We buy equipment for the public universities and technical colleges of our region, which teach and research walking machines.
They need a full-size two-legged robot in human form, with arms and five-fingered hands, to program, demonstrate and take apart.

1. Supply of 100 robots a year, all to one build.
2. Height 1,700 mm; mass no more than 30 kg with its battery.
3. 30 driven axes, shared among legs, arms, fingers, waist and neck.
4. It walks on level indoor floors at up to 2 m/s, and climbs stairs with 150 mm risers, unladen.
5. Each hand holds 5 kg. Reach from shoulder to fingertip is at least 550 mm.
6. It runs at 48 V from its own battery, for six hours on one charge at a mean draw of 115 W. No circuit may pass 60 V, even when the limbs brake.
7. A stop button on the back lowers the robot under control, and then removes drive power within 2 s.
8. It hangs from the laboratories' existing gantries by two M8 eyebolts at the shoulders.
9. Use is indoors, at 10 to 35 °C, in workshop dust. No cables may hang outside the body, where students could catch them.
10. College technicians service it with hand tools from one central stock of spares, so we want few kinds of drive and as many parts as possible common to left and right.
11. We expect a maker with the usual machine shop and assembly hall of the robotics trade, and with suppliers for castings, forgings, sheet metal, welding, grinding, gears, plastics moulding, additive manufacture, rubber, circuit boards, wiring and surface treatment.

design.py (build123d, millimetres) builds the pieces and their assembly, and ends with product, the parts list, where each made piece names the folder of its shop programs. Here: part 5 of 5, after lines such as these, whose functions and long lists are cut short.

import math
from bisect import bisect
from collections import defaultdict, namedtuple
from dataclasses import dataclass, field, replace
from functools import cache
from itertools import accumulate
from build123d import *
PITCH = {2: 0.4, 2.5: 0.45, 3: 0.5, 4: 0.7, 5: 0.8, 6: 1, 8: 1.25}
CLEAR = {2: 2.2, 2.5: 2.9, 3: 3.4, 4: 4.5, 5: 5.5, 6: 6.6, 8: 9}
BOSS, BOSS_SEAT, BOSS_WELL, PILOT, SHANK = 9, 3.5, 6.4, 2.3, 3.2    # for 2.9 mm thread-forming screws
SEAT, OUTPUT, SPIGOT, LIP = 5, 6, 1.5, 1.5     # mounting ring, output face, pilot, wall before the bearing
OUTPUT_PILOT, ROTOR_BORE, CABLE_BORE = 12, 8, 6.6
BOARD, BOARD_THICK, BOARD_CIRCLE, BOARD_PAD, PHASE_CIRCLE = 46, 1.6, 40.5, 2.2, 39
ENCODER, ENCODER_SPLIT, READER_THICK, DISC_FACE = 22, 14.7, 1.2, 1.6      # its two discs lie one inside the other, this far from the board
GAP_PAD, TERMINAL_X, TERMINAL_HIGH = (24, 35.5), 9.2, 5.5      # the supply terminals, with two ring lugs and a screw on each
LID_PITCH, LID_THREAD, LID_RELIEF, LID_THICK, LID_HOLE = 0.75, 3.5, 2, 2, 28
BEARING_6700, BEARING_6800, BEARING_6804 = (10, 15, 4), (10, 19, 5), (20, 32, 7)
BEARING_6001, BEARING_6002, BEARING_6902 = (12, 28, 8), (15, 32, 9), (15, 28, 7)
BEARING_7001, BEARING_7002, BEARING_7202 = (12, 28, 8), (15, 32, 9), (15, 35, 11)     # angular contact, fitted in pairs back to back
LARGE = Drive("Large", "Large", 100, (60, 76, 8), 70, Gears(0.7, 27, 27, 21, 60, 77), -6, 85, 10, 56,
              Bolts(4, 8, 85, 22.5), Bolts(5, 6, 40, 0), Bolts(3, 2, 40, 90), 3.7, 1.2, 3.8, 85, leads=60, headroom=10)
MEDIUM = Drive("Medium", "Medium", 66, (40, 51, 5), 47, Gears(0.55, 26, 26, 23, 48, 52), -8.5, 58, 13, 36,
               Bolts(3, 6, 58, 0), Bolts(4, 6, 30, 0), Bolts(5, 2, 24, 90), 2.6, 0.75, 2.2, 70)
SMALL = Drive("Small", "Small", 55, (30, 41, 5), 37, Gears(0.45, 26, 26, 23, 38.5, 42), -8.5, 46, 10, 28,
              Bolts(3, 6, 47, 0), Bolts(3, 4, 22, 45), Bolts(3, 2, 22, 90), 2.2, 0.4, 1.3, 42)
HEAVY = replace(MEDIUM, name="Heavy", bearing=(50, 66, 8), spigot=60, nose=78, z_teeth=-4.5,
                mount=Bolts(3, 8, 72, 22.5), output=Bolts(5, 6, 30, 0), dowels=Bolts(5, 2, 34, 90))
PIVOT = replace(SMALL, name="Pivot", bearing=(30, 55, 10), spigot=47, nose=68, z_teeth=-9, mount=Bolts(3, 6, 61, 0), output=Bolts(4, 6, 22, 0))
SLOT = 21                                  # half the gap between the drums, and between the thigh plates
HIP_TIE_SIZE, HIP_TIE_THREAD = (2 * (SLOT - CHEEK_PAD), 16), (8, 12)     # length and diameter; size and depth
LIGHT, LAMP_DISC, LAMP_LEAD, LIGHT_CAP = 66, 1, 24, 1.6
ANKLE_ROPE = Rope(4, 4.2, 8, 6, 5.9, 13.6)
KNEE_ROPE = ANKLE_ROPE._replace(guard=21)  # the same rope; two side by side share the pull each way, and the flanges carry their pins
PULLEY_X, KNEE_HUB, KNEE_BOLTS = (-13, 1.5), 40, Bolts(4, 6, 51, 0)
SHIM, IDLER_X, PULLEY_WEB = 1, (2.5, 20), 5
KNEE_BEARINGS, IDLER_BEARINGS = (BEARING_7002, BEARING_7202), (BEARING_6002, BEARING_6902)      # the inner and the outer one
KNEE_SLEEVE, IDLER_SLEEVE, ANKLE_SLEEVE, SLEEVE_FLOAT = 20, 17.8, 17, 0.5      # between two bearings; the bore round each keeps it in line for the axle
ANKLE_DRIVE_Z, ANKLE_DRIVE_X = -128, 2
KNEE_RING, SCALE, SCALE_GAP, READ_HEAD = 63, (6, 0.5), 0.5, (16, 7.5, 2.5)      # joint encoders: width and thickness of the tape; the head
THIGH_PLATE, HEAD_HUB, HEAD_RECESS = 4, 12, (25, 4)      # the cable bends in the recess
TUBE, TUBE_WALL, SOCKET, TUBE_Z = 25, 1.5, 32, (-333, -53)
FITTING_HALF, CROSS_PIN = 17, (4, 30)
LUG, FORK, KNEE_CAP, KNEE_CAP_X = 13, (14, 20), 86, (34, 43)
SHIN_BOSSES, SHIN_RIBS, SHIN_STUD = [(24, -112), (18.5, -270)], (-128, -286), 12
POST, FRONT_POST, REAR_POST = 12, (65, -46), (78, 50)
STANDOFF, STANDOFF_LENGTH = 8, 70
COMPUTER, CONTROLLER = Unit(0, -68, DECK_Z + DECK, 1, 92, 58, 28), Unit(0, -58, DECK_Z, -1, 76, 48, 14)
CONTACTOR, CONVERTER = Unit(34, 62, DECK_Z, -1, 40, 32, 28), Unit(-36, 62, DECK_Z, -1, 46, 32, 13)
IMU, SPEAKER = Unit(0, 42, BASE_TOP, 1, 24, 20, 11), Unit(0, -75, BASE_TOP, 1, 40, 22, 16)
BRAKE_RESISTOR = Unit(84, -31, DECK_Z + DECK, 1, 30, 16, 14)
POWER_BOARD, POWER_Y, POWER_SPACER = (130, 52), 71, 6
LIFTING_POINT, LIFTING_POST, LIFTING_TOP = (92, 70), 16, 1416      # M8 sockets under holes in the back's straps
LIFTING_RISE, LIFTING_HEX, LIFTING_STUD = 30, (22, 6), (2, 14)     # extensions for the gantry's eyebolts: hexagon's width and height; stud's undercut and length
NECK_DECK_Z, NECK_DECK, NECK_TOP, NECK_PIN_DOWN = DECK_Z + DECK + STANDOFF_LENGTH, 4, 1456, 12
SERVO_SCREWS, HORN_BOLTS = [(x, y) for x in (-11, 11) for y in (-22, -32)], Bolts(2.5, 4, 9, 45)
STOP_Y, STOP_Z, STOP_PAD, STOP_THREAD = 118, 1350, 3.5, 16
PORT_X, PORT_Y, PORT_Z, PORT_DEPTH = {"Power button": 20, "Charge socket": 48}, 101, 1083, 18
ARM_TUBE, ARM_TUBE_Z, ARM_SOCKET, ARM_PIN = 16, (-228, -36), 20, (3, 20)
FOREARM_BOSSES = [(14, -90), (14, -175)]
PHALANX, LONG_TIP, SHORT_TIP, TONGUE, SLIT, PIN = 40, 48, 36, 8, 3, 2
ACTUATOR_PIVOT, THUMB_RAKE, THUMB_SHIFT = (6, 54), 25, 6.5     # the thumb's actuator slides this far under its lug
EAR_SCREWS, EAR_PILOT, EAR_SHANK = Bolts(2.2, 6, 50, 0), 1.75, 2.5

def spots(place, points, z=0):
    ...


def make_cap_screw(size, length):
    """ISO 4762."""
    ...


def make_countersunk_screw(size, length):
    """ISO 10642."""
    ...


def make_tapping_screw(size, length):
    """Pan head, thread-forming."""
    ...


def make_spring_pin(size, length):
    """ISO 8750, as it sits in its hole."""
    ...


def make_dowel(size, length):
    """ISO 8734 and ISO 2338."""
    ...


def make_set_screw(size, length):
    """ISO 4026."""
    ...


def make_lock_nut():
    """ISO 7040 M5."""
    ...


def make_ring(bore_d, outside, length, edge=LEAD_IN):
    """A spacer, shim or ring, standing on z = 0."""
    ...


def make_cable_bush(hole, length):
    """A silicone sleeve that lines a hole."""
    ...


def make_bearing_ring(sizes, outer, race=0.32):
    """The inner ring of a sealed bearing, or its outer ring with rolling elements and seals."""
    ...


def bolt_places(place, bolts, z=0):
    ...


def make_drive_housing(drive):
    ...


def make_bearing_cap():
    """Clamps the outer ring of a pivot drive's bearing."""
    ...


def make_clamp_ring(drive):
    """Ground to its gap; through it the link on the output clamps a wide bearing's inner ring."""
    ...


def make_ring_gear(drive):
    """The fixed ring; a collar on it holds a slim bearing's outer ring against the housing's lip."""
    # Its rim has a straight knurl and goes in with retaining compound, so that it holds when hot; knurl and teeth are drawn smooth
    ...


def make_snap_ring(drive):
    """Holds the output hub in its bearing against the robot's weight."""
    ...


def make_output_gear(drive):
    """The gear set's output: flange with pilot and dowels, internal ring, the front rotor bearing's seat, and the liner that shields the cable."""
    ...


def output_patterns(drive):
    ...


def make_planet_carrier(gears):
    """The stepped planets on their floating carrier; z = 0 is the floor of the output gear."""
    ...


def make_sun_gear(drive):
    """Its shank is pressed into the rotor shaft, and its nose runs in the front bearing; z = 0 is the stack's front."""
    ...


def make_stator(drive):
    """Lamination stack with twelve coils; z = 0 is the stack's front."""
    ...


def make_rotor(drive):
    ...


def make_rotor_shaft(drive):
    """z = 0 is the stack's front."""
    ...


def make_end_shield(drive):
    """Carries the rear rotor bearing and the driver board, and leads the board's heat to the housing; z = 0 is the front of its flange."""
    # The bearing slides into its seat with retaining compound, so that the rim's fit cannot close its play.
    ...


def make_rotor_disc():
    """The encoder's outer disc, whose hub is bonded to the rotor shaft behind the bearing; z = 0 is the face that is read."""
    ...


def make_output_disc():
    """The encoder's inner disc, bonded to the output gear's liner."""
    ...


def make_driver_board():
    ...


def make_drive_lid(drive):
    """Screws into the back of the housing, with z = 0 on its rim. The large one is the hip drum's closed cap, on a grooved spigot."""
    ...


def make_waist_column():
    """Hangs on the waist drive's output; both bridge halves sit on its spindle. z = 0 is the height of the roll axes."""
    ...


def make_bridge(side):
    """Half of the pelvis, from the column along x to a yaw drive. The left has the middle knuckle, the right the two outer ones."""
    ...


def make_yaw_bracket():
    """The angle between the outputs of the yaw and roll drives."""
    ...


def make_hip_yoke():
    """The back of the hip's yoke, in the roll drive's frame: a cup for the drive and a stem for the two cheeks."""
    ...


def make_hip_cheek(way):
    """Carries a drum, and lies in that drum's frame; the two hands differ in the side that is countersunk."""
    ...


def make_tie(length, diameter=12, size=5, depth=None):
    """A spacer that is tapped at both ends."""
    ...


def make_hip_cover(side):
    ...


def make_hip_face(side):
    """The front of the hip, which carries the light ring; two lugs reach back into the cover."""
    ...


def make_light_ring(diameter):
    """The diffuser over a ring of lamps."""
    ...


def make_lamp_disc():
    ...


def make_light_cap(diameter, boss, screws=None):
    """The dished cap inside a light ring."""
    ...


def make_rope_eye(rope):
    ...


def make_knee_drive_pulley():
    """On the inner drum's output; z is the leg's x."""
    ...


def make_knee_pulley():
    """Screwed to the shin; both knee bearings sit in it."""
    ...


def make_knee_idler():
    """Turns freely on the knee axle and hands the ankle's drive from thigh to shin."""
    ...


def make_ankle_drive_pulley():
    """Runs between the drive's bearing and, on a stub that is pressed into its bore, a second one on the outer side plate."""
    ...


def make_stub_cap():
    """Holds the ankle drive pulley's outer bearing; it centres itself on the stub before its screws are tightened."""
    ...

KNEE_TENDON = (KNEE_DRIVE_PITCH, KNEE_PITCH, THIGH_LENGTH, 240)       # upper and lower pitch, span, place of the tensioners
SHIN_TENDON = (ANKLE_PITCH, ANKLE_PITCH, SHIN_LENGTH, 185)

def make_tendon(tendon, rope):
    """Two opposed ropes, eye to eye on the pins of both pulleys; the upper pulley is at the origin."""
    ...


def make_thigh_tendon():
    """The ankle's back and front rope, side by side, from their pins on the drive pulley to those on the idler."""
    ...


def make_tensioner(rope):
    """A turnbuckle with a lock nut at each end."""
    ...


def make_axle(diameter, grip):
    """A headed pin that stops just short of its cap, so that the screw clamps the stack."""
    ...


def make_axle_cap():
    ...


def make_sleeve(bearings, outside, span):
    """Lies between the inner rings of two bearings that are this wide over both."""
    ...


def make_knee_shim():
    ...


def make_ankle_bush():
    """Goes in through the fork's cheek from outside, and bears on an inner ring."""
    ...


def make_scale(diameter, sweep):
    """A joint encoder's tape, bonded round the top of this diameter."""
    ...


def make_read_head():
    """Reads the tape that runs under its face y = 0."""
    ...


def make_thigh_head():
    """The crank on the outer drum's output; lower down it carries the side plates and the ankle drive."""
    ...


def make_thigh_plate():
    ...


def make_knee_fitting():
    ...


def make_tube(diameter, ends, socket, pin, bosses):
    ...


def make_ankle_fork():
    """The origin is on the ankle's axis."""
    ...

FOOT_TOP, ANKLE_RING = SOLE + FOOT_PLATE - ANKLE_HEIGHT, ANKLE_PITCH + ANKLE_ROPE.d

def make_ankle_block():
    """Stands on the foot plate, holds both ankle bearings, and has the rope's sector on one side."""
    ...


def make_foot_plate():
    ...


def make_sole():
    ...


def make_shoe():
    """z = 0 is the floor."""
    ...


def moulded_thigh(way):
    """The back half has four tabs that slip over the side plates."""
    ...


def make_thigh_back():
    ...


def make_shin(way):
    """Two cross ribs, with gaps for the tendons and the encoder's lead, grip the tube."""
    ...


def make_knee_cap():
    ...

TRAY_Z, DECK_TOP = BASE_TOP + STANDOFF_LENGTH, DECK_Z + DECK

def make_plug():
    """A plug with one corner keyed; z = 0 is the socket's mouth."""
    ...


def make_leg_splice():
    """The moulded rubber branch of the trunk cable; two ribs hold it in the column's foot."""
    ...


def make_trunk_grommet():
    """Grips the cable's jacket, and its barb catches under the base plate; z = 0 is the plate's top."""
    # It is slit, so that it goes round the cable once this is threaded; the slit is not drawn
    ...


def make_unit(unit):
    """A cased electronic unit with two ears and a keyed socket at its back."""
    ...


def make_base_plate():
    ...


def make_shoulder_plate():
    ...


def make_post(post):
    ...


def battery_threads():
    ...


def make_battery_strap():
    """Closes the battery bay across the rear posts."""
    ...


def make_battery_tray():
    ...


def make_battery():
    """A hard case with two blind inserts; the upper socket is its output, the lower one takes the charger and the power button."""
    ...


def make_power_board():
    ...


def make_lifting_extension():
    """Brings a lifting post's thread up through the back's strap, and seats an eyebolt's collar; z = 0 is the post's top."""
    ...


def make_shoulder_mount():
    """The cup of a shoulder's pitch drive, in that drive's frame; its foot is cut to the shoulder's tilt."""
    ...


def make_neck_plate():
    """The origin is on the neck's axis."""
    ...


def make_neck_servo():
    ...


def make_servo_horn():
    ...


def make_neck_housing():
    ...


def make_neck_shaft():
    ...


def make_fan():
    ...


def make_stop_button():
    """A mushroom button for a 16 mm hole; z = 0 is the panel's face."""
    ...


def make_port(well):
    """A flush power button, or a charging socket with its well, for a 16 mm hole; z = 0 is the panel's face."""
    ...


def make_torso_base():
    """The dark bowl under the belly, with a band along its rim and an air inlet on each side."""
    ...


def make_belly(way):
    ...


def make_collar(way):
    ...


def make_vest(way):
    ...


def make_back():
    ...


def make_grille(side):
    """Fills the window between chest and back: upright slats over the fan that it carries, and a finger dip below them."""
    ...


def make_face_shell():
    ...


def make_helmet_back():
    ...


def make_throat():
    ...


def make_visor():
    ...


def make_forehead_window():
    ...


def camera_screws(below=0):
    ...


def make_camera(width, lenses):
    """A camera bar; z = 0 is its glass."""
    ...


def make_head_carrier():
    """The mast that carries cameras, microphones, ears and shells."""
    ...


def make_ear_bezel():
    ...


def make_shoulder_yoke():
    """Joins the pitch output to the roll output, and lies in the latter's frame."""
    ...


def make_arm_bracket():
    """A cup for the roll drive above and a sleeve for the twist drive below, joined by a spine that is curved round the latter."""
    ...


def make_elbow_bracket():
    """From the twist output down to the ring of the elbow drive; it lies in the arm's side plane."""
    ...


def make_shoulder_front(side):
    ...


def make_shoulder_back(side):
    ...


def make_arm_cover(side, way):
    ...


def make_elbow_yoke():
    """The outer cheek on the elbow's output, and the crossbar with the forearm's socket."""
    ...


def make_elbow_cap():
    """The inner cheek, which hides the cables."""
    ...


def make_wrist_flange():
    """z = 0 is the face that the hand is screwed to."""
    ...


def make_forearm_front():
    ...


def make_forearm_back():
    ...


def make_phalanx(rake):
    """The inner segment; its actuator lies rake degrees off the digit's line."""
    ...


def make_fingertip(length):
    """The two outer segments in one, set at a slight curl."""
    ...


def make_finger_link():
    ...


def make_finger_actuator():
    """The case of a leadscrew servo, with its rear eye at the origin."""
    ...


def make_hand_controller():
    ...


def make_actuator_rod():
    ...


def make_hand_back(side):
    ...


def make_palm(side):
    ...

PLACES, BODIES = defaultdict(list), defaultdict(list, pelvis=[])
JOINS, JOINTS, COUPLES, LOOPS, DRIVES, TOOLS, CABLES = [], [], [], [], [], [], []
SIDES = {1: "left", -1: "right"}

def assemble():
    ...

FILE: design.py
def stride(swing, stance, size=1):
    """One leg lifted and the other straight, with the arms swinging against them."""
    lifted = {"hip yaw": 8, "hip roll": 7, "hip pitch": 58, "knee": 78, "ankle": -16}
    move = {f"{swing} {joint}": angle for joint, angle in lifted.items()} | {f"{stance} {joint}": 0 for joint in lifted}
    move |= {f"{swing} shoulder pitch": -22, f"{stance} shoulder pitch": 38, f"{swing} elbow": 10, f"{stance} elbow": 40}
    return {joint: size * angle for joint, angle in move.items()}


def arms(*angles):
    return {f"{s} {joint}": angle for s in SIDES.values() for joint, angle in zip(("shoulder pitch", "shoulder roll", "arm twist", "elbow"), angles)}


def grip(fingers, thumb):
    digits = {f"{name} finger": fingers for name in ("index", "middle", "ring", "little")} | {"thumb": thumb}
    return {f"{s} {digit}": bend for s in SIDES.values() for digit, bend in digits.items()}


def copies(piece, shape):
    return [place * shape for place in PLACES[piece]]


def made(folder, material, finish, **more):
    return {"folder": folder, "material": material, "finish": finish, **more}


def bought(name, material, finish, grams, **more):
    return {"bought": name, "material": material, "finish": finish, "grams": grams, **more}


def tapped(places, size, depth):
    return [{"male": False, "d": size, "pitch": PITCH[size], "from": list(p.position), "to": list((p * Pos(0, 0, -depth)).position)} for p in places]


def lid_thread(drive, male):
    start = 1.2 if male else drive.z_end
    return [{"male": male, "d": drive.thread, "pitch": LID_PITCH, "from": [0, 0, start], "to": [0, 0, LID_THREAD + (0 if male else start)]}]


def stop_thread(male, low, high):
    return [{"male": male, "d": STOP_THREAD, "pitch": 1, "from": [0, 0, low], "to": [0, 0, high]}]


def output_threads(drive):
    return [t for bolts in output_patterns(drive) for t in tapped(bolt_places(Pos(), bolts, OUTPUT), bolts.size, drive.tapped)]


def motor_name(d):
    return f"frameless brushless motor {d.stator} x {d.stack}, 48 V, {d.rated} N m rated, {d.peak} N m peak"


def gear_name(d):
    g = d.gears
    return (f"hollow-shaft Wolfrom planetary reducer set {g.outside} mm, module {g.module}, sun {g.sun}, planets {g.planet}/{g.step}, "
            f"rings {g.ring}/{g.output}, {g.ratio:g}:1, {d.limit} N m peak, knurled ring gear")


def roller_name(d):
    return "sealed crossed roller bearing {} x {} x {}".format(*d.bearing)


ALLOY, SOFT_ALLOY, SHEET_ALLOY = "aluminium 7075-T6", "aluminium 6061-T6", "aluminium 5052-H32"
STEEL, NYLON, ABS = "alloy steel 42CrMo4", "PA12", "ABS"
GREY, DARK, BLACK, PALE = "#8c8c8e paint", "#535355 paint", "#2c2c2e paint", "#c6c6c8 paint"
GREY_METAL, DARK_METAL, BARE = "#8c8c8e anodised aluminium", "#535355 anodised aluminium", "aluminium"
ENCODER_NAME = f"dual absolute inductive ring encoder {ENCODER} mm for rotor and output, 17 bit, SPI, 3.3 V"

if __name__ == "__main__":
    order = assemble()
    assembly = Compound(children=[
        *copies("Large drive housing", make_drive_housing(LARGE)),  # Large drive housing
        *copies("Large output bearing outer ring", make_bearing_ring(LARGE.bearing, True, 0.45)),  # Large output bearing outer ring
        *copies("Large output bearing inner ring", make_bearing_ring(LARGE.bearing, False, 0.45)),  # Large output bearing inner ring
        *copies("Large snap ring", make_snap_ring(LARGE)),  # Large snap ring
        *copies("Large ring gear", make_ring_gear(LARGE)),  # Large ring gear
        *copies("Large output gear", make_output_gear(LARGE)),  # Large output gear
        *copies("Large planet carrier", make_planet_carrier(LARGE.gears)),  # Large planet carrier
        *copies("Large sun gear", make_sun_gear(LARGE)),  # Large sun gear
        *copies("Large stator", make_stator(LARGE)),  # Large stator
        *copies("Large rotor", make_rotor(LARGE)),  # Large rotor
        *copies("Large rotor shaft", make_rotor_shaft(LARGE)),  # Large rotor shaft
        *copies("Large end shield", make_end_shield(LARGE)),  # Large end shield
        *copies("Large drive lid", make_drive_lid(LARGE)),  # Large drive lid
        *copies("Medium drive housing", make_drive_housing(MEDIUM)),  # Medium drive housing
        *copies("Medium output bearing outer ring", make_bearing_ring(MEDIUM.bearing, True, 0.45)),  # Medium output bearing outer ring
        *copies("Medium output bearing inner ring", make_bearing_ring(MEDIUM.bearing, False, 0.45)),  # Medium output bearing inner ring
        *copies("Medium snap ring", make_snap_ring(MEDIUM)),  # Medium snap ring
        *copies("Medium ring gear", make_ring_gear(MEDIUM)),  # Medium ring gear
        *copies("Medium output gear", make_output_gear(MEDIUM)),  # Medium output gear
        *copies("Medium planet carrier", make_planet_carrier(MEDIUM.gears)),  # Medium planet carrier
        *copies("Medium sun gear", make_sun_gear(MEDIUM)),  # Medium sun gear
        *copies("Medium stator", make_stator(MEDIUM)),  # Medium stator
        *copies("Medium rotor", make_rotor(MEDIUM)),  # Medium rotor
        *copies("Medium rotor shaft", make_rotor_shaft(MEDIUM)),  # Medium rotor shaft
        *copies("Medium end shield", make_end_shield(MEDIUM)),  # Medium end shield
        *copies("Medium drive lid", make_drive_lid(MEDIUM)),  # Medium drive lid
        *copies("Small drive housing", make_drive_housing(SMALL)),  # Small drive housing
        *copies("Small output bearing outer ring", make_bearing_ring(SMALL.bearing, True, 0.45)),  # Small output bearing outer ring
        *copies("Small output bearing inner ring", make_bearing_ring(SMALL.bearing, False, 0.45)),  # Small output bearing inner ring
        *copies("Small snap ring", make_snap_ring(SMALL)),  # Small snap ring
        *copies("Small ring gear", make_ring_gear(SMALL)),  # Small ring gear
        *copies("Small output gear", make_output_gear(SMALL)),  # Small output gear
        *copies("Small planet carrier", make_planet_carrier(SMALL.gears)),  # Small planet carrier
        *copies("Small sun gear", make_sun_gear(SMALL)),  # Small sun gear
        *copies("Small stator", make_stator(SMALL)),  # Small stator
        *copies("Small rotor", make_rotor(SMALL)),  # Small rotor
        *copies("Small rotor shaft", make_rotor_shaft(SMALL)),  # Small rotor shaft
        *copies("Small end shield", make_end_shield(SMALL)),  # Small end shield
        *copies("Small drive lid", make_drive_lid(SMALL)),  # Small drive lid
        *copies("Heavy drive housing", make_drive_housing(HEAVY)),  # Heavy drive housing
        *copies("Heavy output bearing outer ring", make_bearing_ring(HEAVY.bearing, True, 0.45)),  # Heavy output bearing outer ring
        *copies("Heavy output bearing inner ring", make_bearing_ring(HEAVY.bearing, False, 0.45)),  # Heavy output bearing inner ring
        *copies("Heavy clamp ring", make_clamp_ring(HEAVY)),  # Heavy clamp ring
        *copies("Heavy ring gear", make_ring_gear(HEAVY)),  # Heavy ring gear
        *copies("Heavy output gear", make_output_gear(HEAVY)),  # Heavy output gear
        *copies("Pivot drive housing", make_drive_housing(PIVOT)),  # Pivot drive housing
        *copies("Pivot output bearing outer ring", make_bearing_ring(PIVOT.bearing, True, 0.45)),  # Pivot output bearing outer ring
        *copies("Pivot output bearing inner ring", make_bearing_ring(PIVOT.bearing, False, 0.45)),  # Pivot output bearing inner ring
        *copies("Pivot clamp ring", make_clamp_ring(PIVOT)),  # Pivot clamp ring
        *copies("Pivot ring gear", make_ring_gear(PIVOT)),  # Pivot ring gear
        *copies("Pivot output gear", make_output_gear(PIVOT)),  # Pivot output gear
        *copies("Bearing cap", make_bearing_cap()),  # Bearing cap
        *copies("Encoder reader", make_ring(ROTOR_BORE, ENCODER, READER_THICK, 0)),  # Encoder reader
        *copies("Encoder rotor disc", make_rotor_disc()),  # Encoder rotor disc
        *copies("Encoder output disc", make_output_disc()),  # Encoder output disc
        *copies("Gap pad", make_ring(*GAP_PAD, BOARD_PAD, 0)),  # Gap pad
        *copies("Driver board", make_driver_board()),  # Driver board
        *copies("Waist column", make_waist_column()),  # Waist column
        *copies("Bridge left", make_bridge(1)),  # Bridge left
        *copies("Bridge right", make_bridge(-1)),  # Bridge right
        *copies("Yaw bracket", make_yaw_bracket()),  # Yaw bracket
        *copies("Hip yoke", make_hip_yoke()),  # Hip yoke
        *copies("Hip cheek left", make_hip_cheek(1)),  # Hip cheek left
        *copies("Hip cheek right", make_hip_cheek(-1)),  # Hip cheek right
        *copies("Leg tie", make_tie(2 * SLOT)),  # Leg tie
        *copies("Hip tie", make_tie(*HIP_TIE_SIZE, *HIP_TIE_THREAD)),  # Hip tie
        *copies("Hip cover left", make_hip_cover(1)),  # Hip cover left
        *copies("Hip cover right", make_hip_cover(-1)),  # Hip cover right
        *copies("Hip face left", make_hip_face(1)),  # Hip face left
        *copies("Hip face right", make_hip_face(-1)),  # Hip face right
        *copies("Lamp disc", make_lamp_disc()),  # Lamp disc
        *copies("Light ring", make_light_ring(LIGHT)),  # Light ring
        *copies("Hip cap", make_light_cap(LIGHT, 47)),  # Hip cap
        *copies("Knee drive pulley", make_knee_drive_pulley()),  # Knee drive pulley
        *copies("Knee pulley", make_knee_pulley()),  # Knee pulley
        *copies("Knee idler", make_knee_idler()),  # Knee idler
        *copies("Ankle drive pulley", make_ankle_drive_pulley()),  # Ankle drive pulley
        *copies("Stub cap", make_stub_cap()),  # Stub cap
        *copies("Thigh head", make_thigh_head()),  # Thigh head
        *copies("Ankle block", make_ankle_block()),  # Ankle block
        *copies("Ankle fork", make_ankle_fork()),  # Ankle fork
        *copies("Knee fitting", make_knee_fitting()),  # Knee fitting
        *copies("Knee scale", make_scale(KNEE_RING, 240)),  # Knee scale
        *copies("Ankle scale", make_scale(ANKLE_RING, 130)),  # Ankle scale
        *copies("Read head", make_read_head()),  # Read head
        *copies("Knee tendon", make_tendon(KNEE_TENDON, KNEE_ROPE)),  # Knee tendon
        *copies("Ankle lower tendon", make_tendon(SHIN_TENDON, ANKLE_ROPE)),  # Ankle lower tendon
        *copies("Ankle upper tendon", make_thigh_tendon()),  # Ankle upper tendon
        *copies("Tensioner M6", make_tensioner(ANKLE_ROPE)),  # Tensioner M6

        *copies("Knee axle", make_axle(BEARING_6002[0], 2 * (SLOT + THIGH_PLATE))),  # Knee axle
        *copies("Ankle axle", make_axle(BEARING_7001[0], 2 * FORK[1])),  # Ankle axle
        *copies("Axle cap", make_axle_cap()),  # Axle cap
        *copies("Knee shim", make_knee_shim()),  # Knee shim
        *copies("Ankle bush", make_ankle_bush()),  # Ankle bush
        *copies("Knee sleeve", make_sleeve(KNEE_BEARINGS, KNEE_SLEEVE, PULLEY_X[1] + SLOT - SHIM)),  # Knee sleeve
        *copies("Idler sleeve", make_sleeve(IDLER_BEARINGS, IDLER_SLEEVE, IDLER_X[1] - IDLER_X[0])),  # Idler sleeve
        *copies("Ankle sleeve", make_sleeve(2 * [BEARING_7001], ANKLE_SLEEVE, 2 * LUG)),  # Ankle sleeve
        *copies("Thigh spacer", make_ring(CLEAR[5], 11, SLOT + ANKLE_DRIVE_X)),  # Thigh spacer
        *copies("Thigh plate", make_thigh_plate()),  # Thigh plate
        *copies("Shin tube", make_tube(TUBE, TUBE_Z, SOCKET, CROSS_PIN[0], SHIN_BOSSES)),  # Shin tube
        *copies("Foot plate", make_foot_plate()),  # Foot plate
        *copies("Sole", make_sole()),  # Sole
        *copies("Shoe", make_shoe()),  # Shoe
        *copies("Thigh front", moulded_thigh(-1)),  # Thigh front
        *copies("Thigh back", make_thigh_back()),  # Thigh back
        *copies("Knee cap", make_knee_cap()),  # Knee cap
        *copies("Shin front", make_shin(-1)),  # Shin front
        *copies("Shin back", make_shin(1)),  # Shin back
        *copies("Base plate", make_base_plate()),  # Base plate
        *copies("Shoulder plate", make_shoulder_plate()),  # Shoulder plate
        *copies("Front post", make_post(FRONT_POST)),  # Front post
        *copies("Rear post", make_post(REAR_POST)),  # Rear post
        *copies("Lifting post", make_tie(LIFTING_TOP - DECK_TOP, LIFTING_POST, 8)),  # Lifting post
        *copies("Lifting extension", make_lifting_extension()),  # Lifting extension
        *copies("Standoff", make_tie(STANDOFF_LENGTH, STANDOFF, 3)),  # Standoff
        *copies("Battery tray", make_battery_tray()),  # Battery tray
        *copies("Shoulder mount", make_shoulder_mount()),  # Shoulder mount
        *copies("Battery strap", make_battery_strap()),  # Battery strap
        *copies("Neck plate", make_neck_plate()),  # Neck plate
        *copies("Neck housing", make_neck_housing()),  # Neck housing
        *copies("Neck shaft", make_neck_shaft()),  # Neck shaft
        *copies("Power board", make_power_board()),  # Power board
        *copies("Board spacer", make_ring(3.2, 6, POWER_SPACER)),  # Board spacer
        *copies("Battery", make_battery()),  # Battery
        *copies("Computer", make_unit(COMPUTER)),  # Computer
        *copies("Motion controller", make_unit(CONTROLLER)),  # Motion controller
        *copies("Contactor", make_unit(CONTACTOR)),  # Contactor
        *copies("Converter", make_unit(CONVERTER)),  # Converter
        *copies("Brake resistor", make_unit(BRAKE_RESISTOR)),  # Brake resistor
        *copies("Inertial sensor", make_unit(IMU)),  # Inertial sensor
        *copies("Speaker", make_unit(SPEAKER)),  # Speaker
        *copies("Neck servo", make_neck_servo()),  # Neck servo
        *copies("Servo horn", make_servo_horn()),  # Servo horn
        *copies("Plug", make_plug()),  # Plug
        *copies("Leg splice", make_leg_splice()),  # Leg splice
        *copies("Trunk grommet", make_trunk_grommet()),  # Trunk grommet
        *copies("Fan", make_fan()),  # Fan
        *copies("Stop button", make_stop_button()),  # Stop button
        *copies("Power button", make_port(0.5)),  # Power button
        *copies("Charge socket", make_port(9)),  # Charge socket
        *copies("Panel nut", make_ring(STOP_THREAD, 21, 4)),  # Panel nut
        *copies("Torso base", make_torso_base()),  # Torso base
        *copies("Belly front", make_belly(-1)),  # Belly front
        *copies("Belly back", make_belly(1)),  # Belly back
        *copies("Collar front", make_collar(-1)),  # Collar front
        *copies("Collar back", make_collar(1)),  # Collar back
        *copies("Chest", make_vest(-1)),  # Chest
        *copies("Back", make_back()),  # Back
        *copies("Grille left", make_grille(1)),  # Grille left
        *copies("Grille right", make_grille(-1)),  # Grille right
        *copies("Head carrier", make_head_carrier()),  # Head carrier
        *copies("Face shell", make_face_shell()),  # Face shell
        *copies("Helmet back", make_helmet_back()),  # Helmet back
        *copies("Throat", make_throat()),  # Throat
        *copies("Visor", make_visor()),  # Visor
        *copies("Forehead window", make_forehead_window()),  # Forehead window
        *copies("Ear bezel", make_ear_bezel()),  # Ear bezel
        *copies("Ear cap", make_light_cap(LIGHT, 38, EAR_SCREWS)),  # Ear cap
        *copies("Depth camera", make_camera(72, 3)),  # Depth camera
        *copies("Vision bar", make_camera(64, 3)),  # Vision bar
        *copies("Microphone array", make_ring(SHANK, 60, 4)),  # Microphone array
        *copies("Shoulder yoke", make_shoulder_yoke()),  # Shoulder yoke
        *copies("Arm bracket", make_arm_bracket()),  # Arm bracket
        *copies("Elbow bracket", make_elbow_bracket()),  # Elbow bracket
        *copies("Elbow yoke", make_elbow_yoke()),  # Elbow yoke
        *copies("Elbow cap", make_elbow_cap()),  # Elbow cap
        *copies("Wrist flange", make_wrist_flange()),  # Wrist flange
        *copies("Forearm tube", make_tube(ARM_TUBE, ARM_TUBE_Z, ARM_SOCKET, ARM_PIN[0], FOREARM_BOSSES)),  # Forearm tube
        *copies("Shoulder front left", make_shoulder_front(1)),  # Shoulder front left
        *copies("Shoulder front right", make_shoulder_front(-1)),  # Shoulder front right
        *copies("Shoulder back left", make_shoulder_back(1)),  # Shoulder back left
        *copies("Shoulder back right", make_shoulder_back(-1)),  # Shoulder back right
        *copies("Arm front left", make_arm_cover(1, -1)),  # Arm front left
        *copies("Arm back left", make_arm_cover(1, 1)),  # Arm back left
        *copies("Arm front right", make_arm_cover(-1, -1)),  # Arm front right
        *copies("Arm back right", make_arm_cover(-1, 1)),  # Arm back right
        *copies("Forearm front", make_forearm_front()),  # Forearm front
        *copies("Forearm back", make_forearm_back()),  # Forearm back
        *copies("Hand back left", make_hand_back(1)),  # Hand back left
        *copies("Hand back right", make_hand_back(-1)),  # Hand back right
        *copies("Palm left", make_palm(1)),  # Palm left
        *copies("Palm right", make_palm(-1)),  # Palm right
        *copies("Finger phalanx", make_phalanx(0)),  # Finger phalanx
        *copies("Thumb phalanx", make_phalanx(THUMB_RAKE)),  # Thumb phalanx
        *copies("Long fingertip", make_fingertip(LONG_TIP)),  # Long fingertip
        *copies("Short fingertip", make_fingertip(SHORT_TIP)),  # Short fingertip
        *copies("Finger link", make_finger_link()),  # Finger link
        *copies("Finger actuator", make_finger_actuator()),  # Finger actuator
        *copies("Actuator rod", make_actuator_rod()),  # Actuator rod
        *copies("Hand controller", make_hand_controller()),  # Hand controller
        *copies("Rope eye 4", make_rope_eye(ANKLE_ROPE)),  # Rope eye 4
        *copies("Cable bush 4x3", make_cable_bush(4, 3)),  # Cable bush 4x3
        *copies("Cable bush 4x6", make_cable_bush(4, 6)),  # Cable bush 4x6
        *copies("Cable bush 7x4", make_cable_bush(7, 4)),  # Cable bush 7x4
        *copies("Cable bush 12x6", make_cable_bush(12, 6)),  # Cable bush 12x6
        *copies("Cable bush 16x12", make_cable_bush(16, 12)),  # Cable bush 16x12
        *copies("Dowel 2x8", make_dowel(2, 8)),  # Dowel 2x8
        *copies("Dowel 2x16", make_dowel(2, 16)),  # Dowel 2x16
        *copies("Dowel 5x12", make_dowel(5, 12)),  # Dowel 5x12
        *copies("Dowel 5x30", make_dowel(5, 30)),  # Dowel 5x30
        *copies("Dowel 6x12", make_dowel(6, 12)),  # Dowel 6x12
        *copies("Dowel 6x16", make_dowel(6, 16)),  # Dowel 6x16
        *copies("Dowel 12x18", make_dowel(12, 18)),  # Dowel 12x18
        *copies("Spring pin 3x20", make_spring_pin(3, 20)),  # Spring pin 3x20
        *copies("Spring pin 4x30", make_spring_pin(4, 30)),  # Spring pin 4x30
        *copies("Bearing 6700 outer ring", make_bearing_ring(BEARING_6700, True)),  # Bearing 6700 outer ring
        *copies("Bearing 6700 inner ring", make_bearing_ring(BEARING_6700, False)),  # Bearing 6700 inner ring
        *copies("Bearing 6800 outer ring", make_bearing_ring(BEARING_6800, True)),  # Bearing 6800 outer ring
        *copies("Bearing 6800 inner ring", make_bearing_ring(BEARING_6800, False)),  # Bearing 6800 inner ring
        *copies("Bearing 6804 outer ring", make_bearing_ring(BEARING_6804, True)),  # Bearing 6804 outer ring
        *copies("Bearing 6804 inner ring", make_bearing_ring(BEARING_6804, False)),  # Bearing 6804 inner ring
        *copies("Bearing 6001 outer ring", make_bearing_ring(BEARING_6001, True)),  # Bearing 6001 outer ring
        *copies("Bearing 6001 inner ring", make_bearing_ring(BEARING_6001, False)),  # Bearing 6001 inner ring
        *copies("Bearing 6002 outer ring", make_bearing_ring(BEARING_6002, True)),  # Bearing 6002 outer ring
        *copies("Bearing 6002 inner ring", make_bearing_ring(BEARING_6002, False)),  # Bearing 6002 inner ring
        *copies("Bearing 6902 outer ring", make_bearing_ring(BEARING_6902, True)),  # Bearing 6902 outer ring
        *copies("Bearing 6902 inner ring", make_bearing_ring(BEARING_6902, False)),  # Bearing 6902 inner ring
        *copies("Bearing 7001 outer ring", make_bearing_ring(BEARING_7001, True)),  # Bearing 7001 outer ring
        *copies("Bearing 7001 inner ring", make_bearing_ring(BEARING_7001, False)),  # Bearing 7001 inner ring
        *copies("Bearing 7002 outer ring", make_bearing_ring(BEARING_7002, True)),  # Bearing 7002 outer ring
        *copies("Bearing 7002 inner ring", make_bearing_ring(BEARING_7002, False)),  # Bearing 7002 inner ring
        *copies("Bearing 7202 outer ring", make_bearing_ring(BEARING_7202, True)),  # Bearing 7202 outer ring
        *copies("Bearing 7202 inner ring", make_bearing_ring(BEARING_7202, False)),  # Bearing 7202 inner ring
        *copies("Lock nut M5", make_lock_nut()),  # Lock nut M5
        *copies("Set screw M3x4", make_set_screw(3, 4)),  # Set screw M3x4
        *copies("Cap screw M2x5", make_cap_screw(2, 5)),  # Cap screw M2x5
        *copies("Cap screw M2.5x8", make_cap_screw(2.5, 8)),  # Cap screw M2.5x8
        *copies("Cap screw M3x6", make_cap_screw(3, 6)),  # Cap screw M3x6
        *copies("Cap screw M3x8", make_cap_screw(3, 8)),  # Cap screw M3x8
        *copies("Cap screw M3x10", make_cap_screw(3, 10)),  # Cap screw M3x10
        *copies("Cap screw M3x12", make_cap_screw(3, 12)),  # Cap screw M3x12
        *copies("Cap screw M4x16", make_cap_screw(4, 16)),  # Cap screw M4x16
        *copies("Cap screw M4x20", make_cap_screw(4, 20)),  # Cap screw M4x20
        *copies("Cap screw M4x35", make_cap_screw(4, 35)),  # Cap screw M4x35
        *copies("Cap screw M5x12", make_cap_screw(5, 12)),  # Cap screw M5x12
        *copies("Cap screw M5x60", make_cap_screw(5, 60)),  # Cap screw M5x60
        *copies("Cap screw M8x16", make_cap_screw(8, 16)),  # Cap screw M8x16
        *copies("Cap screw M8x20", make_cap_screw(8, 20)),  # Cap screw M8x20
        *copies("Countersunk screw M3x8", make_countersunk_screw(3, 8)),  # Countersunk screw M3x8
        *copies("Countersunk screw M3x12", make_countersunk_screw(3, 12)),  # Countersunk screw M3x12
        *copies("Countersunk screw M3x20", make_countersunk_screw(3, 20)),  # Countersunk screw M3x20
        *copies("Countersunk screw M3x25", make_countersunk_screw(3, 25)),  # Countersunk screw M3x25
        *copies("Countersunk screw M4x12", make_countersunk_screw(4, 12)),  # Countersunk screw M4x12
        *copies("Countersunk screw M4x16", make_countersunk_screw(4, 16)),  # Countersunk screw M4x16
        *copies("Countersunk screw M5x12", make_countersunk_screw(5, 12)),  # Countersunk screw M5x12
        *copies("Countersunk screw M5x16", make_countersunk_screw(5, 16)),  # Countersunk screw M5x16
        *copies("Countersunk screw M5x20", make_countersunk_screw(5, 20)),  # Countersunk screw M5x20
        *copies("Tapping screw 2.9x9.5", make_tapping_screw(2.9, 9.5)),  # Tapping screw 2.9x9.5
        *copies("Tapping screw 2.9x13", make_tapping_screw(2.9, 13)),  # Tapping screw 2.9x13
        *copies("Tapping screw 2.9x16", make_tapping_screw(2.9, 16)),  # Tapping screw 2.9x16
        *copies("Tapping screw 2.9x19", make_tapping_screw(2.9, 19)),  # Tapping screw 2.9x19
        *copies("Tapping screw 2.2x9.5", make_tapping_screw(2.2, 9.5)),  # Tapping screw 2.2x9.5
    ])

    product = {
        "name": "Full-size tendon-driven biped humanoid robot",
        "yearly": 100,
        "pieces": {
            "Large drive housing": made("large_drive_housing", ALLOY, DARK_METAL),
            "Large output bearing outer ring": bought(roller_name(LARGE), "steel", "steel", 52),
            "Large output bearing inner ring": bought(roller_name(LARGE), "steel", "steel", 42),
            "Large snap ring": bought("snap ring for shafts SW 60", "spring steel", "blackened steel", 5, flexible=True),
            "Large ring gear": bought(gear_name(LARGE), "steel", "blackened steel", 87),
            "Large output gear": bought(gear_name(LARGE), "steel", "steel", 226, threads=output_threads(LARGE)),
            "Large planet carrier": bought(gear_name(LARGE), "steel", "steel", 81),
            "Large sun gear": bought(gear_name(LARGE), "steel", "blackened steel", 18),
            "Large stator": bought(motor_name(LARGE), "steel", "copper", 230),
            "Large rotor": bought(motor_name(LARGE), "steel", "steel", 50),
            "Large rotor shaft": made("large_rotor_shaft", ALLOY, BARE),
            "Large end shield": made("large_end_shield", ALLOY, BARE),
            "Large drive lid": made("large_drive_lid", ALLOY, DARK_METAL),
            "Medium drive housing": made("medium_drive_housing", ALLOY, GREY_METAL, threads=lid_thread(MEDIUM, False)),
            "Medium output bearing outer ring": bought(roller_name(MEDIUM), "steel", "steel", 15),
            "Medium output bearing inner ring": bought(roller_name(MEDIUM), "steel", "steel", 12),
            "Medium snap ring": bought("snap ring for shafts SW 40", "spring steel", "blackened steel", 3.4, flexible=True),
            "Medium ring gear": bought(gear_name(MEDIUM), "steel", "blackened steel", 41),
            "Medium output gear": bought(gear_name(MEDIUM), "steel", "steel", 151, threads=output_threads(MEDIUM)),
            "Medium planet carrier": bought(gear_name(MEDIUM), "steel", "steel", 52),
            "Medium sun gear": bought(gear_name(MEDIUM), "steel", "blackened steel", 11),
            "Medium stator": bought(motor_name(MEDIUM), "steel", "copper", 135),
            "Medium rotor": bought(motor_name(MEDIUM), "steel", "steel", 38),
            "Medium rotor shaft": made("medium_rotor_shaft", ALLOY, BARE),
            "Medium end shield": made("medium_end_shield", ALLOY, BARE),
            "Medium drive lid": made("medium_drive_lid", ALLOY, DARK_METAL, threads=lid_thread(MEDIUM, True)),
            "Small drive housing": made("small_drive_housing", ALLOY, GREY_METAL, threads=lid_thread(SMALL, False)),
            "Small output bearing outer ring": bought(roller_name(SMALL), "steel", "steel", 12),
            "Small output bearing inner ring": bought(roller_name(SMALL), "steel", "steel", 9),
            "Small snap ring": bought("snap ring for shafts SW 30", "spring steel", "blackened steel", 2.6, flexible=True),
            "Small ring gear": bought(gear_name(SMALL), "steel", "blackened steel", 27),
            "Small output gear": bought(gear_name(SMALL), "steel", "steel", 89, threads=output_threads(SMALL)),
            "Small planet carrier": bought(gear_name(SMALL), "steel", "steel", 35),
            "Small sun gear": bought(gear_name(SMALL), "steel", "blackened steel", 8),
            "Small stator": bought(motor_name(SMALL), "steel", "copper", 68),
            "Small rotor": bought(motor_name(SMALL), "steel", "steel", 22),
            "Small rotor shaft": made("small_rotor_shaft", ALLOY, BARE),
            "Small end shield": made("small_end_shield", ALLOY, BARE),
            "Small drive lid": made("small_drive_lid", ALLOY, DARK_METAL, threads=lid_thread(SMALL, True)),
            "Heavy drive housing": made("heavy_drive_housing", ALLOY, GREY_METAL, threads=lid_thread(HEAVY, False)),
            "Heavy output bearing outer ring": bought(roller_name(HEAVY), "steel", "steel", 45),
            "Heavy output bearing inner ring": bought(roller_name(HEAVY), "steel", "steel", 35),
            "Heavy clamp ring": made("heavy_clamp_ring", ALLOY, BARE),
            "Heavy ring gear": bought(gear_name(HEAVY), "steel", "blackened steel", 25),
            "Heavy output gear": bought(gear_name(HEAVY), "steel", "steel", 174, threads=output_threads(HEAVY)),
            "Pivot drive housing": made("pivot_drive_housing", ALLOY, GREY_METAL, threads=lid_thread(PIVOT, False)),
            "Pivot output bearing outer ring": bought(roller_name(PIVOT), "steel", "steel", 72),
            "Pivot output bearing inner ring": bought(roller_name(PIVOT), "steel", "steel", 48),
            "Pivot clamp ring": made("pivot_clamp_ring", ALLOY, BARE),
            "Pivot ring gear": bought(gear_name(PIVOT), "steel", "blackened steel", 16),
            "Pivot output gear": bought(gear_name(PIVOT), "steel", "steel", 88, threads=output_threads(PIVOT)),
            "Bearing cap": made("bearing_cap", ALLOY, GREY_METAL),
            "Encoder reader": bought(ENCODER_NAME, "FR4", "black plastic", 0.9),
            "Encoder rotor disc": bought(ENCODER_NAME, "FR4", "copper", 1),
            "Encoder output disc": bought(ENCODER_NAME, "FR4", "copper", 0.2),
            "Gap pad": bought("soft thermal gap pad ring 35.5 x 24 x 2.2, 6 W/m K", "silicone", "grey rubber", 3.6),
            "Driver board": made("driver_board", "FR4", "green plastic"),
            "Waist column": made("waist_column", ALLOY, DARK_METAL),
            "Bridge left": made("bridge_left", ALLOY, GREY_METAL),
            "Bridge right": made("bridge_right", ALLOY, GREY_METAL),
            "Yaw bracket": made("yaw_bracket", ALLOY, DARK_METAL),
            "Hip yoke": made("hip_yoke", ALLOY, DARK_METAL),
            "Hip cheek left": made("hip_cheek_left", ALLOY, DARK_METAL),
            "Hip cheek right": made("hip_cheek_right", ALLOY, DARK_METAL),
            "Leg tie": made("leg_tie", ALLOY, BARE),
            "Hip tie": made("hip_tie", ALLOY, DARK_METAL),
            "Hip cover left": made("hip_cover_left", NYLON, DARK),
            "Hip cover right": made("hip_cover_right", NYLON, DARK),
            "Hip face left": made("hip_face_left", NYLON, DARK),
            "Hip face right": made("hip_face_right", NYLON, DARK),
            "Lamp disc": bought("LED ring light 66 mm with driver, 12 to 60 V, 0.5 W", "FR4", "black plastic", 4),
            "Light ring": made("light_ring", NYLON, "#35e0dc plastic"),
            "Hip cap": made("hip_cap", NYLON, DARK),
            "Knee drive pulley": made("knee_drive_pulley", ALLOY, DARK_METAL),
            "Knee pulley": made("knee_pulley", ALLOY, DARK_METAL),
            "Knee idler": made("knee_idler", ALLOY, DARK_METAL),
            "Ankle drive pulley": made("ankle_drive_pulley", ALLOY, DARK_METAL),
            "Stub cap": made("stub_cap", ALLOY, BARE),
            "Thigh head": made("thigh_head", ALLOY, DARK_METAL),
            "Ankle block": made("ankle_block", ALLOY, DARK_METAL),
            "Ankle fork": made("ankle_fork", ALLOY, DARK_METAL),
            "Knee fitting": made("knee_fitting", ALLOY, DARK_METAL),
            "Knee scale": bought("self-adhesive absolute magnetic scale tape 6 x 132", "plastic", "black plastic", 1.4),
            "Ankle scale": bought("self-adhesive absolute magnetic scale tape 6 x 56", "plastic", "black plastic", 0.6),
            "Read head": bought("absolute magnetic encoder read head with lead, PWM output, 3.3 V", "plastic", "black plastic", 0.8),
            "Knee tendon": bought("pre-stretched low-creep UHMWPE rope 4 mm with spliced eyes, knee tendon pair", "rope", "light grey plastic", 11),
            "Ankle lower tendon": bought("pre-stretched low-creep UHMWPE rope 4 mm with spliced eyes, ankle lower tendon pair", "rope", "light grey plastic", 10),
            "Ankle upper tendon": bought("pre-stretched low-creep UHMWPE rope 4 mm with spliced eyes, ankle upper tendon pair", "rope", "light grey plastic", 9),
            "Tensioner M6": bought("rope tensioner M6 with lock nuts", "steel", "steel", 9),
            "Knee axle": made("knee_axle", STEEL, "blackened steel"),
            "Ankle axle": made("ankle_axle", STEEL, "blackened steel"),
            "Axle cap": made("axle_cap", ALLOY, BARE),
            "Knee shim": made("knee_shim", ALLOY, BARE),
            "Ankle bush": made("ankle_bush", ALLOY, BARE),
            "Knee sleeve": made("knee_sleeve", ALLOY, BARE),
            "Idler sleeve": made("idler_sleeve", ALLOY, BARE),
            "Ankle sleeve": made("ankle_sleeve", ALLOY, BARE),
            "Thigh spacer": made("thigh_spacer", ALLOY, BARE),
            "Thigh plate": made("thigh_plate", ALLOY, DARK_METAL),
            "Shin tube": made("shin_tube", ALLOY, DARK_METAL),
            "Foot plate": made("foot_plate", ALLOY, DARK_METAL),
            "Sole": made("sole", "rubber", "black rubber"),
            "Shoe": made("shoe", NYLON, "#68686a paint"),
            "Thigh front": made("thigh_front", ABS, GREY),
            "Thigh back": made("thigh_back", ABS, GREY),
            "Knee cap": made("knee_cap", NYLON, GREY),
            "Shin front": made("shin_front", ABS, GREY),
            "Shin back": made("shin_back", ABS, GREY),
            "Base plate": made("base_plate", ALLOY, DARK_METAL),
            "Shoulder plate": made("shoulder_plate", ALLOY, BARE),
            "Front post": made("front_post", SOFT_ALLOY, BARE),
            "Rear post": made("rear_post", SOFT_ALLOY, BARE),
            "Lifting post": made("lifting_post", SOFT_ALLOY, BARE, threads=tapped([Pos(0, 0, LIFTING_TOP - DECK_TOP)], 8, 16)),
            "Lifting extension": made("lifting_extension", STEEL, "blackened steel", threads=[
                {"male": True, "d": 8, "pitch": PITCH[8], "from": [0, 0, -LIFTING_STUD[0]], "to": [0, 0, 1 - LIFTING_STUD[1]]}]),
            "Standoff": bought("round standoff 8 x 70, M3 inside at both ends", "aluminium", "aluminium", 9, threads=tapped([Pos(0, 0, STANDOFF_LENGTH), Rot(180, 0, 0)], 3, 6)),
            "Battery tray": made("battery_tray", SHEET_ALLOY, BARE),
            "Shoulder mount": made("shoulder_mount", ALLOY, GREY_METAL),
            "Battery strap": made("battery_strap", ALLOY, BARE),
            "Neck plate": made("neck_plate", ALLOY, BARE),
            "Neck housing": made("neck_housing", ALLOY, BARE),
            "Neck shaft": made("neck_shaft", ALLOY, BARE),
            "Power board": made("power_board", "FR4", "green plastic"),
            "Board spacer": bought("spacer sleeve 3.2 x 6 x 6", "PA6", "white plastic", 0.15),
            "Battery": bought("lithium-ion battery pack 48 V 15 Ah 700 Wh, 13S3P 21700 in a hard case, with protection board, on/off input, 60 A fuse and thermistor", "lithium cells", "blue plastic", 3400, threads=tapped(battery_threads(), 3, 7)),
            "Computer": bought("embedded computer 6 TOPS, 12 V 15 W, with heat sink", "aluminium", "black anodised aluminium", 190),
            "Motion controller": bought("real-time controller with five terminated CAN ports and radio stop receiver, 12 V 2 W", "aluminium", "black anodised aluminium", 60),
            "Contactor": bought("DC contactor 60 V 100 A with precharge and fused tap, coil 12 V", "plastic", "black plastic", 90),
            "Converter": bought("DC-DC converter 48 V to 12 V, 5 A", "aluminium", "aluminium", 55),
            "Brake resistor": bought("aluminium-housed brake resistor 4.7 ohm 25 W, 1 kJ pulse", "aluminium", "gold anodised aluminium", 18),
            "Inertial sensor": bought("inertial sensor, six axes, CAN, 12 V 0.3 W", "aluminium", "red anodised aluminium", 14),
            "Speaker": bought("boxed speaker 4 ohm 3 W", "plastic", "black plastic", 18),
            "Neck servo": bought("geared bus servo 12 V, 3 N m, with absolute encoder", "plastic", "black plastic", 78, threads=tapped(spots(Pos(), SERVO_SCREWS), 3, 6)),
            "Servo horn": bought("geared bus servo 12 V, 3 N m, with absolute encoder", "aluminium", "aluminium", 4, threads=tapped(bolt_places(Pos(), HORN_BOLTS, NECK_DECK), HORN_BOLTS.size, 3.6)),
            "Plug": bought("keyed latching cable plug", "plastic", "white plastic", 2),
            "Leg splice": bought("moulded rubber cable branch, one to two, twice 48 V 20 A and CAN", "rubber", "black rubber", 14),
            "Trunk grommet": bought("slit rubber strain-relief grommet for cable 6, hole 12, wall 5", "rubber", "black rubber", 1),
            "Fan": bought("fan 40 x 40 x 10, 12 V 1 W", "plastic", "black plastic", 14),
            "Stop button": bought("emergency stop button 16 mm, latching, two break contacts", "plastic", "red plastic", 16, threads=stop_thread(True, -26, -1)),
            "Power button": bought("flush latching push button 16 mm, 60 V 1 A", "plastic", "black plastic", 8, threads=stop_thread(True, -PORT_DEPTH, -1)),
            "Charge socket": bought("keyed charging socket 16 mm, touch-proof, 60 V 5 A", "plastic", "black plastic", 8, threads=stop_thread(True, -PORT_DEPTH, -1)),
            "Panel nut": bought("ring nut M16 x 1", "plastic", "black plastic", 0.7, threads=stop_thread(False, 0, 4)),
            "Torso base": made("torso_base", NYLON, BLACK),
            "Belly front": made("belly_front", ABS, GREY),
            "Belly back": made("belly_back", NYLON, GREY),
            "Collar front": made("collar_front", NYLON, "#434345 paint"),
            "Collar back": made("collar_back", NYLON, "#434345 paint"),
            "Chest": made("chest", ABS, GREY),
            "Back": made("back", ABS, GREY),
            "Grille left": made("grille_left", NYLON, DARK),
            "Grille right": made("grille_right", NYLON, DARK),
            "Head carrier": made("head_carrier", NYLON, "black plastic"),
            "Face shell": made("face_shell", NYLON, PALE),
            "Helmet back": made("helmet_back", NYLON, DARK),
            "Throat": made("throat", NYLON, DARK),
            "Visor": made("visor", "resin", "#101012 plastic"),
            "Forehead window": made("forehead_window", "acrylic", "#101012 plastic"),
            "Ear bezel": made("ear_bezel", NYLON, BLACK),
            "Ear cap": made("ear_cap", NYLON, DARK),
            "Depth camera": bought("depth camera with two infrared imagers and a colour imager, USB, 5 V 2 W", "aluminium", "black plastic", 45, threads=tapped(camera_screws(), 3, 5)),
            "Vision bar": bought("camera bar with two wide colour cameras and an infrared camera, USB, 5 V 2 W", "plastic", "black plastic", 30, threads=tapped(camera_screws(), 3, 5)),
            "Microphone array": bought("array of eight microphones with USB hub and lamp outputs, 12 V 1 W", "FR4", "green plastic", 16),
            "Shoulder yoke": made("shoulder_yoke", ALLOY, DARK_METAL),
            "Arm bracket": made("arm_bracket", ALLOY, GREY_METAL),
            "Elbow bracket": made("elbow_bracket", ALLOY, GREY_METAL),
            "Elbow yoke": made("elbow_yoke", ALLOY, DARK_METAL),
            "Elbow cap": made("elbow_cap", NYLON, DARK),
            "Wrist flange": made("wrist_flange", ALLOY, BARE),
            "Forearm tube": made("forearm_tube", ALLOY, DARK_METAL),
            "Shoulder front left": made("shoulder_front_left", NYLON, GREY),
            "Shoulder front right": made("shoulder_front_right", NYLON, GREY),
            "Shoulder back left": made("shoulder_back_left", NYLON, GREY),
            "Shoulder back right": made("shoulder_back_right", NYLON, GREY),
            "Arm front left": made("arm_front_left", NYLON, GREY),
            "Arm back left": made("arm_back_left", NYLON, GREY),
            "Arm front right": made("arm_front_right", NYLON, GREY),
            "Arm back right": made("arm_back_right", NYLON, GREY),
            "Forearm front": made("forearm_front", NYLON, GREY),
            "Forearm back": made("forearm_back", NYLON, GREY),
            "Hand back left": made("hand_back_left", NYLON, PALE),
            "Hand back right": made("hand_back_right", NYLON, PALE),
            "Palm left": made("palm_left", NYLON, PALE),
            "Palm right": made("palm_right", NYLON, PALE),
            "Finger phalanx": made("finger_phalanx", NYLON, PALE),
            "Thumb phalanx": made("thumb_phalanx", NYLON, PALE),
            "Long fingertip": made("long_fingertip", NYLON, PALE),
            "Short fingertip": made("short_fingertip", NYLON, PALE),
            "Finger link": made("finger_link", ALLOY, BARE),
            "Finger actuator": bought("micro linear servo actuator with lead screw, 12 V, 200 N, stroke 10", "aluminium", "black plastic", 19),
            "Actuator rod": bought("micro linear servo actuator with lead screw, 12 V, 200 N, stroke 10", "steel", "steel", 1.4),
            "Hand controller": bought("five-channel actuator driver with CAN and 48 V to 12 V converter", "plastic", "green plastic", 7),
            "Rope eye 4": bought("spliced eye of UHMWPE rope 4 mm", "rope", "light grey plastic", 0.35),
            "Cable bush 4x3": bought("silicone cable bush 4 x 3", "silicone", "black rubber", 0.03),
            "Cable bush 4x6": bought("silicone cable bush 4 x 6", "silicone", "black rubber", 0.06),
            "Cable bush 7x4": bought("slit silicone cable bush 7 x 4", "silicone", "black rubber", 0.08),
            "Cable bush 12x6": bought("silicone cable bush 12 x 6", "silicone", "black rubber", 0.22),
            "Cable bush 16x12": bought("silicone cable bush 16 x 12", "silicone", "black rubber", 0.6),
            "Dowel 2x8": {"bought": "ISO2338 2x8"},
            "Dowel 2x16": bought("hardened dowel pin ISO 8734 2 x 16", "steel", "steel", 0.4),
            "Dowel 5x12": bought("hardened dowel pin ISO 8734 5 x 12", "steel", "steel", 1.8),
            "Dowel 5x30": bought("hardened dowel pin ISO 8734 5 x 30", "steel", "steel", 4.6),
            "Dowel 6x12": bought("hardened dowel pin ISO 8734 6 x 12", "steel", "steel", 2.6),
            "Dowel 6x16": bought("hardened dowel pin ISO 8734 6 x 16", "steel", "steel", 3.5),
            "Dowel 12x18": bought("hardened dowel pin ISO 8734 12 x 18", "steel", "steel", 15.9),
            "Spring pin 3x20": bought("coiled spring pin ISO 8750 3 x 20", "spring steel", "steel", 0.7),
            "Spring pin 4x30": bought("coiled spring pin ISO 8750 4 x 30", "spring steel", "steel", 1.8),
            "Bearing 6700 outer ring": bought("sealed ball bearing 6700, 10 x 15 x 4", "steel", "steel", 1.2),
            "Bearing 6700 inner ring": bought("sealed ball bearing 6700, 10 x 15 x 4", "steel", "steel", 0.7),
            "Bearing 6800 outer ring": {"bought": "BEARING 6800"},
            "Bearing 6800 inner ring": {"bought": "BEARING 6800"},
            "Bearing 6804 outer ring": {"bought": "BEARING 6804"},
            "Bearing 6804 inner ring": {"bought": "BEARING 6804"},
            "Bearing 6001 outer ring": {"bought": "BEARING 6001"},
            "Bearing 6001 inner ring": {"bought": "BEARING 6001"},
            "Bearing 6002 outer ring": {"bought": "BEARING 6002"},
            "Bearing 6002 inner ring": {"bought": "BEARING 6002"},
            "Bearing 6902 outer ring": {"bought": "BEARING 6902"},
            "Bearing 6902 inner ring": {"bought": "BEARING 6902"},
            "Bearing 7001 outer ring": bought("sealed angular contact ball bearing 7001-B-2RS, 12 x 28 x 8", "steel", "steel", 15),
            "Bearing 7001 inner ring": bought("sealed angular contact ball bearing 7001-B-2RS, 12 x 28 x 8", "steel", "steel", 6),
            "Bearing 7002 outer ring": bought("sealed angular contact ball bearing 7002-B-2RS, 15 x 32 x 9", "steel", "steel", 21),
            "Bearing 7002 inner ring": bought("sealed angular contact ball bearing 7002-B-2RS, 15 x 32 x 9", "steel", "steel", 9),
            "Bearing 7202 outer ring": bought("sealed angular contact ball bearing 7202-B-2RS, 15 x 35 x 11", "steel", "steel", 32),
            "Bearing 7202 inner ring": bought("sealed angular contact ball bearing 7202-B-2RS, 15 x 35 x 11", "steel", "steel", 13),
            "Lock nut M5": {"bought": "ISO7040 M5"},
            "Set screw M3x4": {"bought": "ISO4026 M3x4", "finish": "blackened steel"},
            "Cap screw M2x5": {"bought": "ISO4762 M2x5", "finish": "blackened steel"},
            "Cap screw M2.5x8": {"bought": "ISO4762 M2.5x8", "finish": "blackened steel"},
            "Cap screw M3x6": {"bought": "ISO4762 M3x6", "finish": "blackened steel"},
            "Cap screw M3x8": {"bought": "ISO4762 M3x8", "finish": "blackened steel"},
            "Cap screw M3x10": {"bought": "ISO4762 M3x10", "finish": "blackened steel"},
            "Cap screw M3x12": {"bought": "ISO4762 M3x12", "finish": "blackened steel"},
            "Cap screw M4x16": {"bought": "ISO4762 M4x16", "finish": "blackened steel"},
            "Cap screw M4x20": {"bought": "ISO4762 M4x20", "finish": "blackened steel"},
            "Cap screw M4x35": {"bought": "ISO4762 M4x35", "finish": "blackened steel"},
            "Cap screw M5x12": {"bought": "ISO4762 M5x12", "finish": "blackened steel"},
            "Cap screw M5x60": {"bought": "ISO4762 M5x60", "finish": "blackened steel"},
            "Cap screw M8x16": {"bought": "ISO4762 M8x16", "finish": "blackened steel"},
            "Cap screw M8x20": {"bought": "ISO4762 M8x20", "finish": "blackened steel"},
            "Countersunk screw M3x8": {"bought": "ISO10642 M3x8", "finish": "blackened steel"},
            "Countersunk screw M3x12": {"bought": "ISO10642 M3x12", "finish": "blackened steel"},
            "Countersunk screw M3x20": {"bought": "ISO10642 M3x20", "finish": "blackened steel"},
            "Countersunk screw M3x25": {"bought": "ISO10642 M3x25", "finish": "blackened steel"},

            "Countersunk screw M4x12": {"bought": "ISO10642 M4x12", "finish": "blackened steel"},
            "Countersunk screw M4x16": {"bought": "ISO10642 M4x16", "finish": "blackened steel"},
            "Countersunk screw M5x12": {"bought": "ISO10642 M5x12", "finish": "blackened steel"},
            "Countersunk screw M5x16": {"bought": "ISO10642 M5x16", "finish": "blackened steel"},
            "Countersunk screw M5x20": {"bought": "ISO10642 M5x20", "finish": "blackened steel"},
            "Tapping screw 2.9x9.5": {"bought": "TAPPING 2.9x9.5", "finish": "blackened steel"},
            "Tapping screw 2.9x13": {"bought": "TAPPING 2.9x13", "finish": "blackened steel"},
            "Tapping screw 2.9x16": {"bought": "TAPPING 2.9x16", "finish": "blackened steel"},
            "Tapping screw 2.9x19": {"bought": "TAPPING 2.9x19", "finish": "blackened steel"},
            "Tapping screw 2.2x9.5": {"bought": "TAPPING 2.2x9.5", "finish": "zinc steel"},
        },
        # Machine screws in metal, the drives' lids and the lifting extensions are set with medium thread locker, but the screws under the
        # lifting posts with strong, so that these stay fast when a spanner turns the extensions out. A range is the controller's for that joint alone;
        # it also keeps the limbs from meeting each other.
        "bodies": BODIES, "joins": JOINS, "joints": JOINTS, "couples": COUPLES, "loops": LOOPS, "drives": DRIVES, "tools": TOOLS,
        # Rails. The power button and the charging socket go to the protection board in the pack, which switches its output.
        # The 48 V pack (60 A peak) feeds the converter through F5, and the drives through the contactor. The converter gives 12 V, 5 A.
        # Drive buses, each one PTFE cable with 48 V, 0 V and a CAN pair, looped from one driver board to the next:
        #   legs, F1 and F6, 20 A each (40 A for a push-off), 1.5 mm2: the trunk, of extra-fine strands, by its loop under the waist drive to
        #   the splice; then hip yaw, hip roll, knee, hip pitch and ankle;
        #   waist, F2, and arms, F3 and F4, 7.5 A, 0.5 mm2: shoulder pitch, shoulder roll, twist, elbow and the hand controller, whose five
        #   channels carry the finger actuators, each on a flat cable with four conductors.
        # The supply cores end in ring lugs 5.5 wide, which lie on each other on a board's M3 terminals, so that only its own motor's current
        # enters the board. The CAN pairs end in keyed plugs of 4.2 x 1.4. On the limbs' cables these ends are staggered, and pass the
        # 6.6 bores one after the other; the lugs of the drums' cables pass the ports before the slit bushes go in.
        # The trunk passes no drive. Its upper end has ferrules for the power board's screw terminals, and is threaded from the column's foot
        # through the holes in neck and base plate, with the torso's base let down on the neck; splice and grommet go in after it.
        # The controller terminates each CAN bus at one end, and the closed jumper of the last board, or the hand controller, at the other.
        # When its supply goes, each driver board shorts its motor's phase leads; a stored charge keeps its lower transistors closed.
        # Each driver board has the three phase leads of its motor, and reads rotor and output through the dual encoder. The ankle's board also
        # reads the heads on knee and ankle, beyond the ropes; the roll boards feed the hip lamps through a 0.25 A fuse.
        # Above 58 V the power board's chopper switches the brake resistor across the buses (12 A, 700 W), whether the contactor is shut or open.
        # The stop button tells the controller, which crouches; 1.5 s later the power board itself cuts the contactor's coil and the neck servo.
        # 12 V from the power board: computer, controller, both fans and, behind that cut, neck servo and coil. The controller has the five CAN
        # ports, the servo's line and the inertial sensor; the computer has the speaker and the head's cable, which ends at the microphone array,
        # the hub for both cameras and the ear lamps.
        # Cable ties hold each jacket to a spanner hole of its drive's lid, and the long runs to posts and tubes; not drawn
        "cables": CABLES,
        "order": order,
        "balances": True,
        "show": [{"move": arms(0, 12, 0, 10), "seconds": 0.3},
                 {"move": stride("left", "right"), "seconds": 0.8},
                 {"move": stride("right", "left"), "seconds": 1.1},
                 {"move": stride("right", "left", 0) | arms(58, 22, -20, 25) | grip(-5, 45), "seconds": 1},
                 {"move": arms(50, 6, 4, 55) | grip(0, -7), "seconds": 0.5},
                 {"move": arms(50, 6, 4, 55) | grip(50, -7), "seconds": 0.5},
                 {"move": arms(95, 10, 12, 20) | {"waist": 40, "neck": 35}, "seconds": 1},
                 {"move": arms(85, 40, -45, 45) | grip(0, -7) | {"waist": -15, "neck": -35}, "seconds": 0.9},
                 {"move": arms(0, 8, 0, 0) | {"waist": 0, "neck": 0}, "seconds": 0.9}],
        "spec": {"size": [None, None, 1700], "grams": 30000, "volts": 48, "watts": 115, "run_hours": 6},
    }
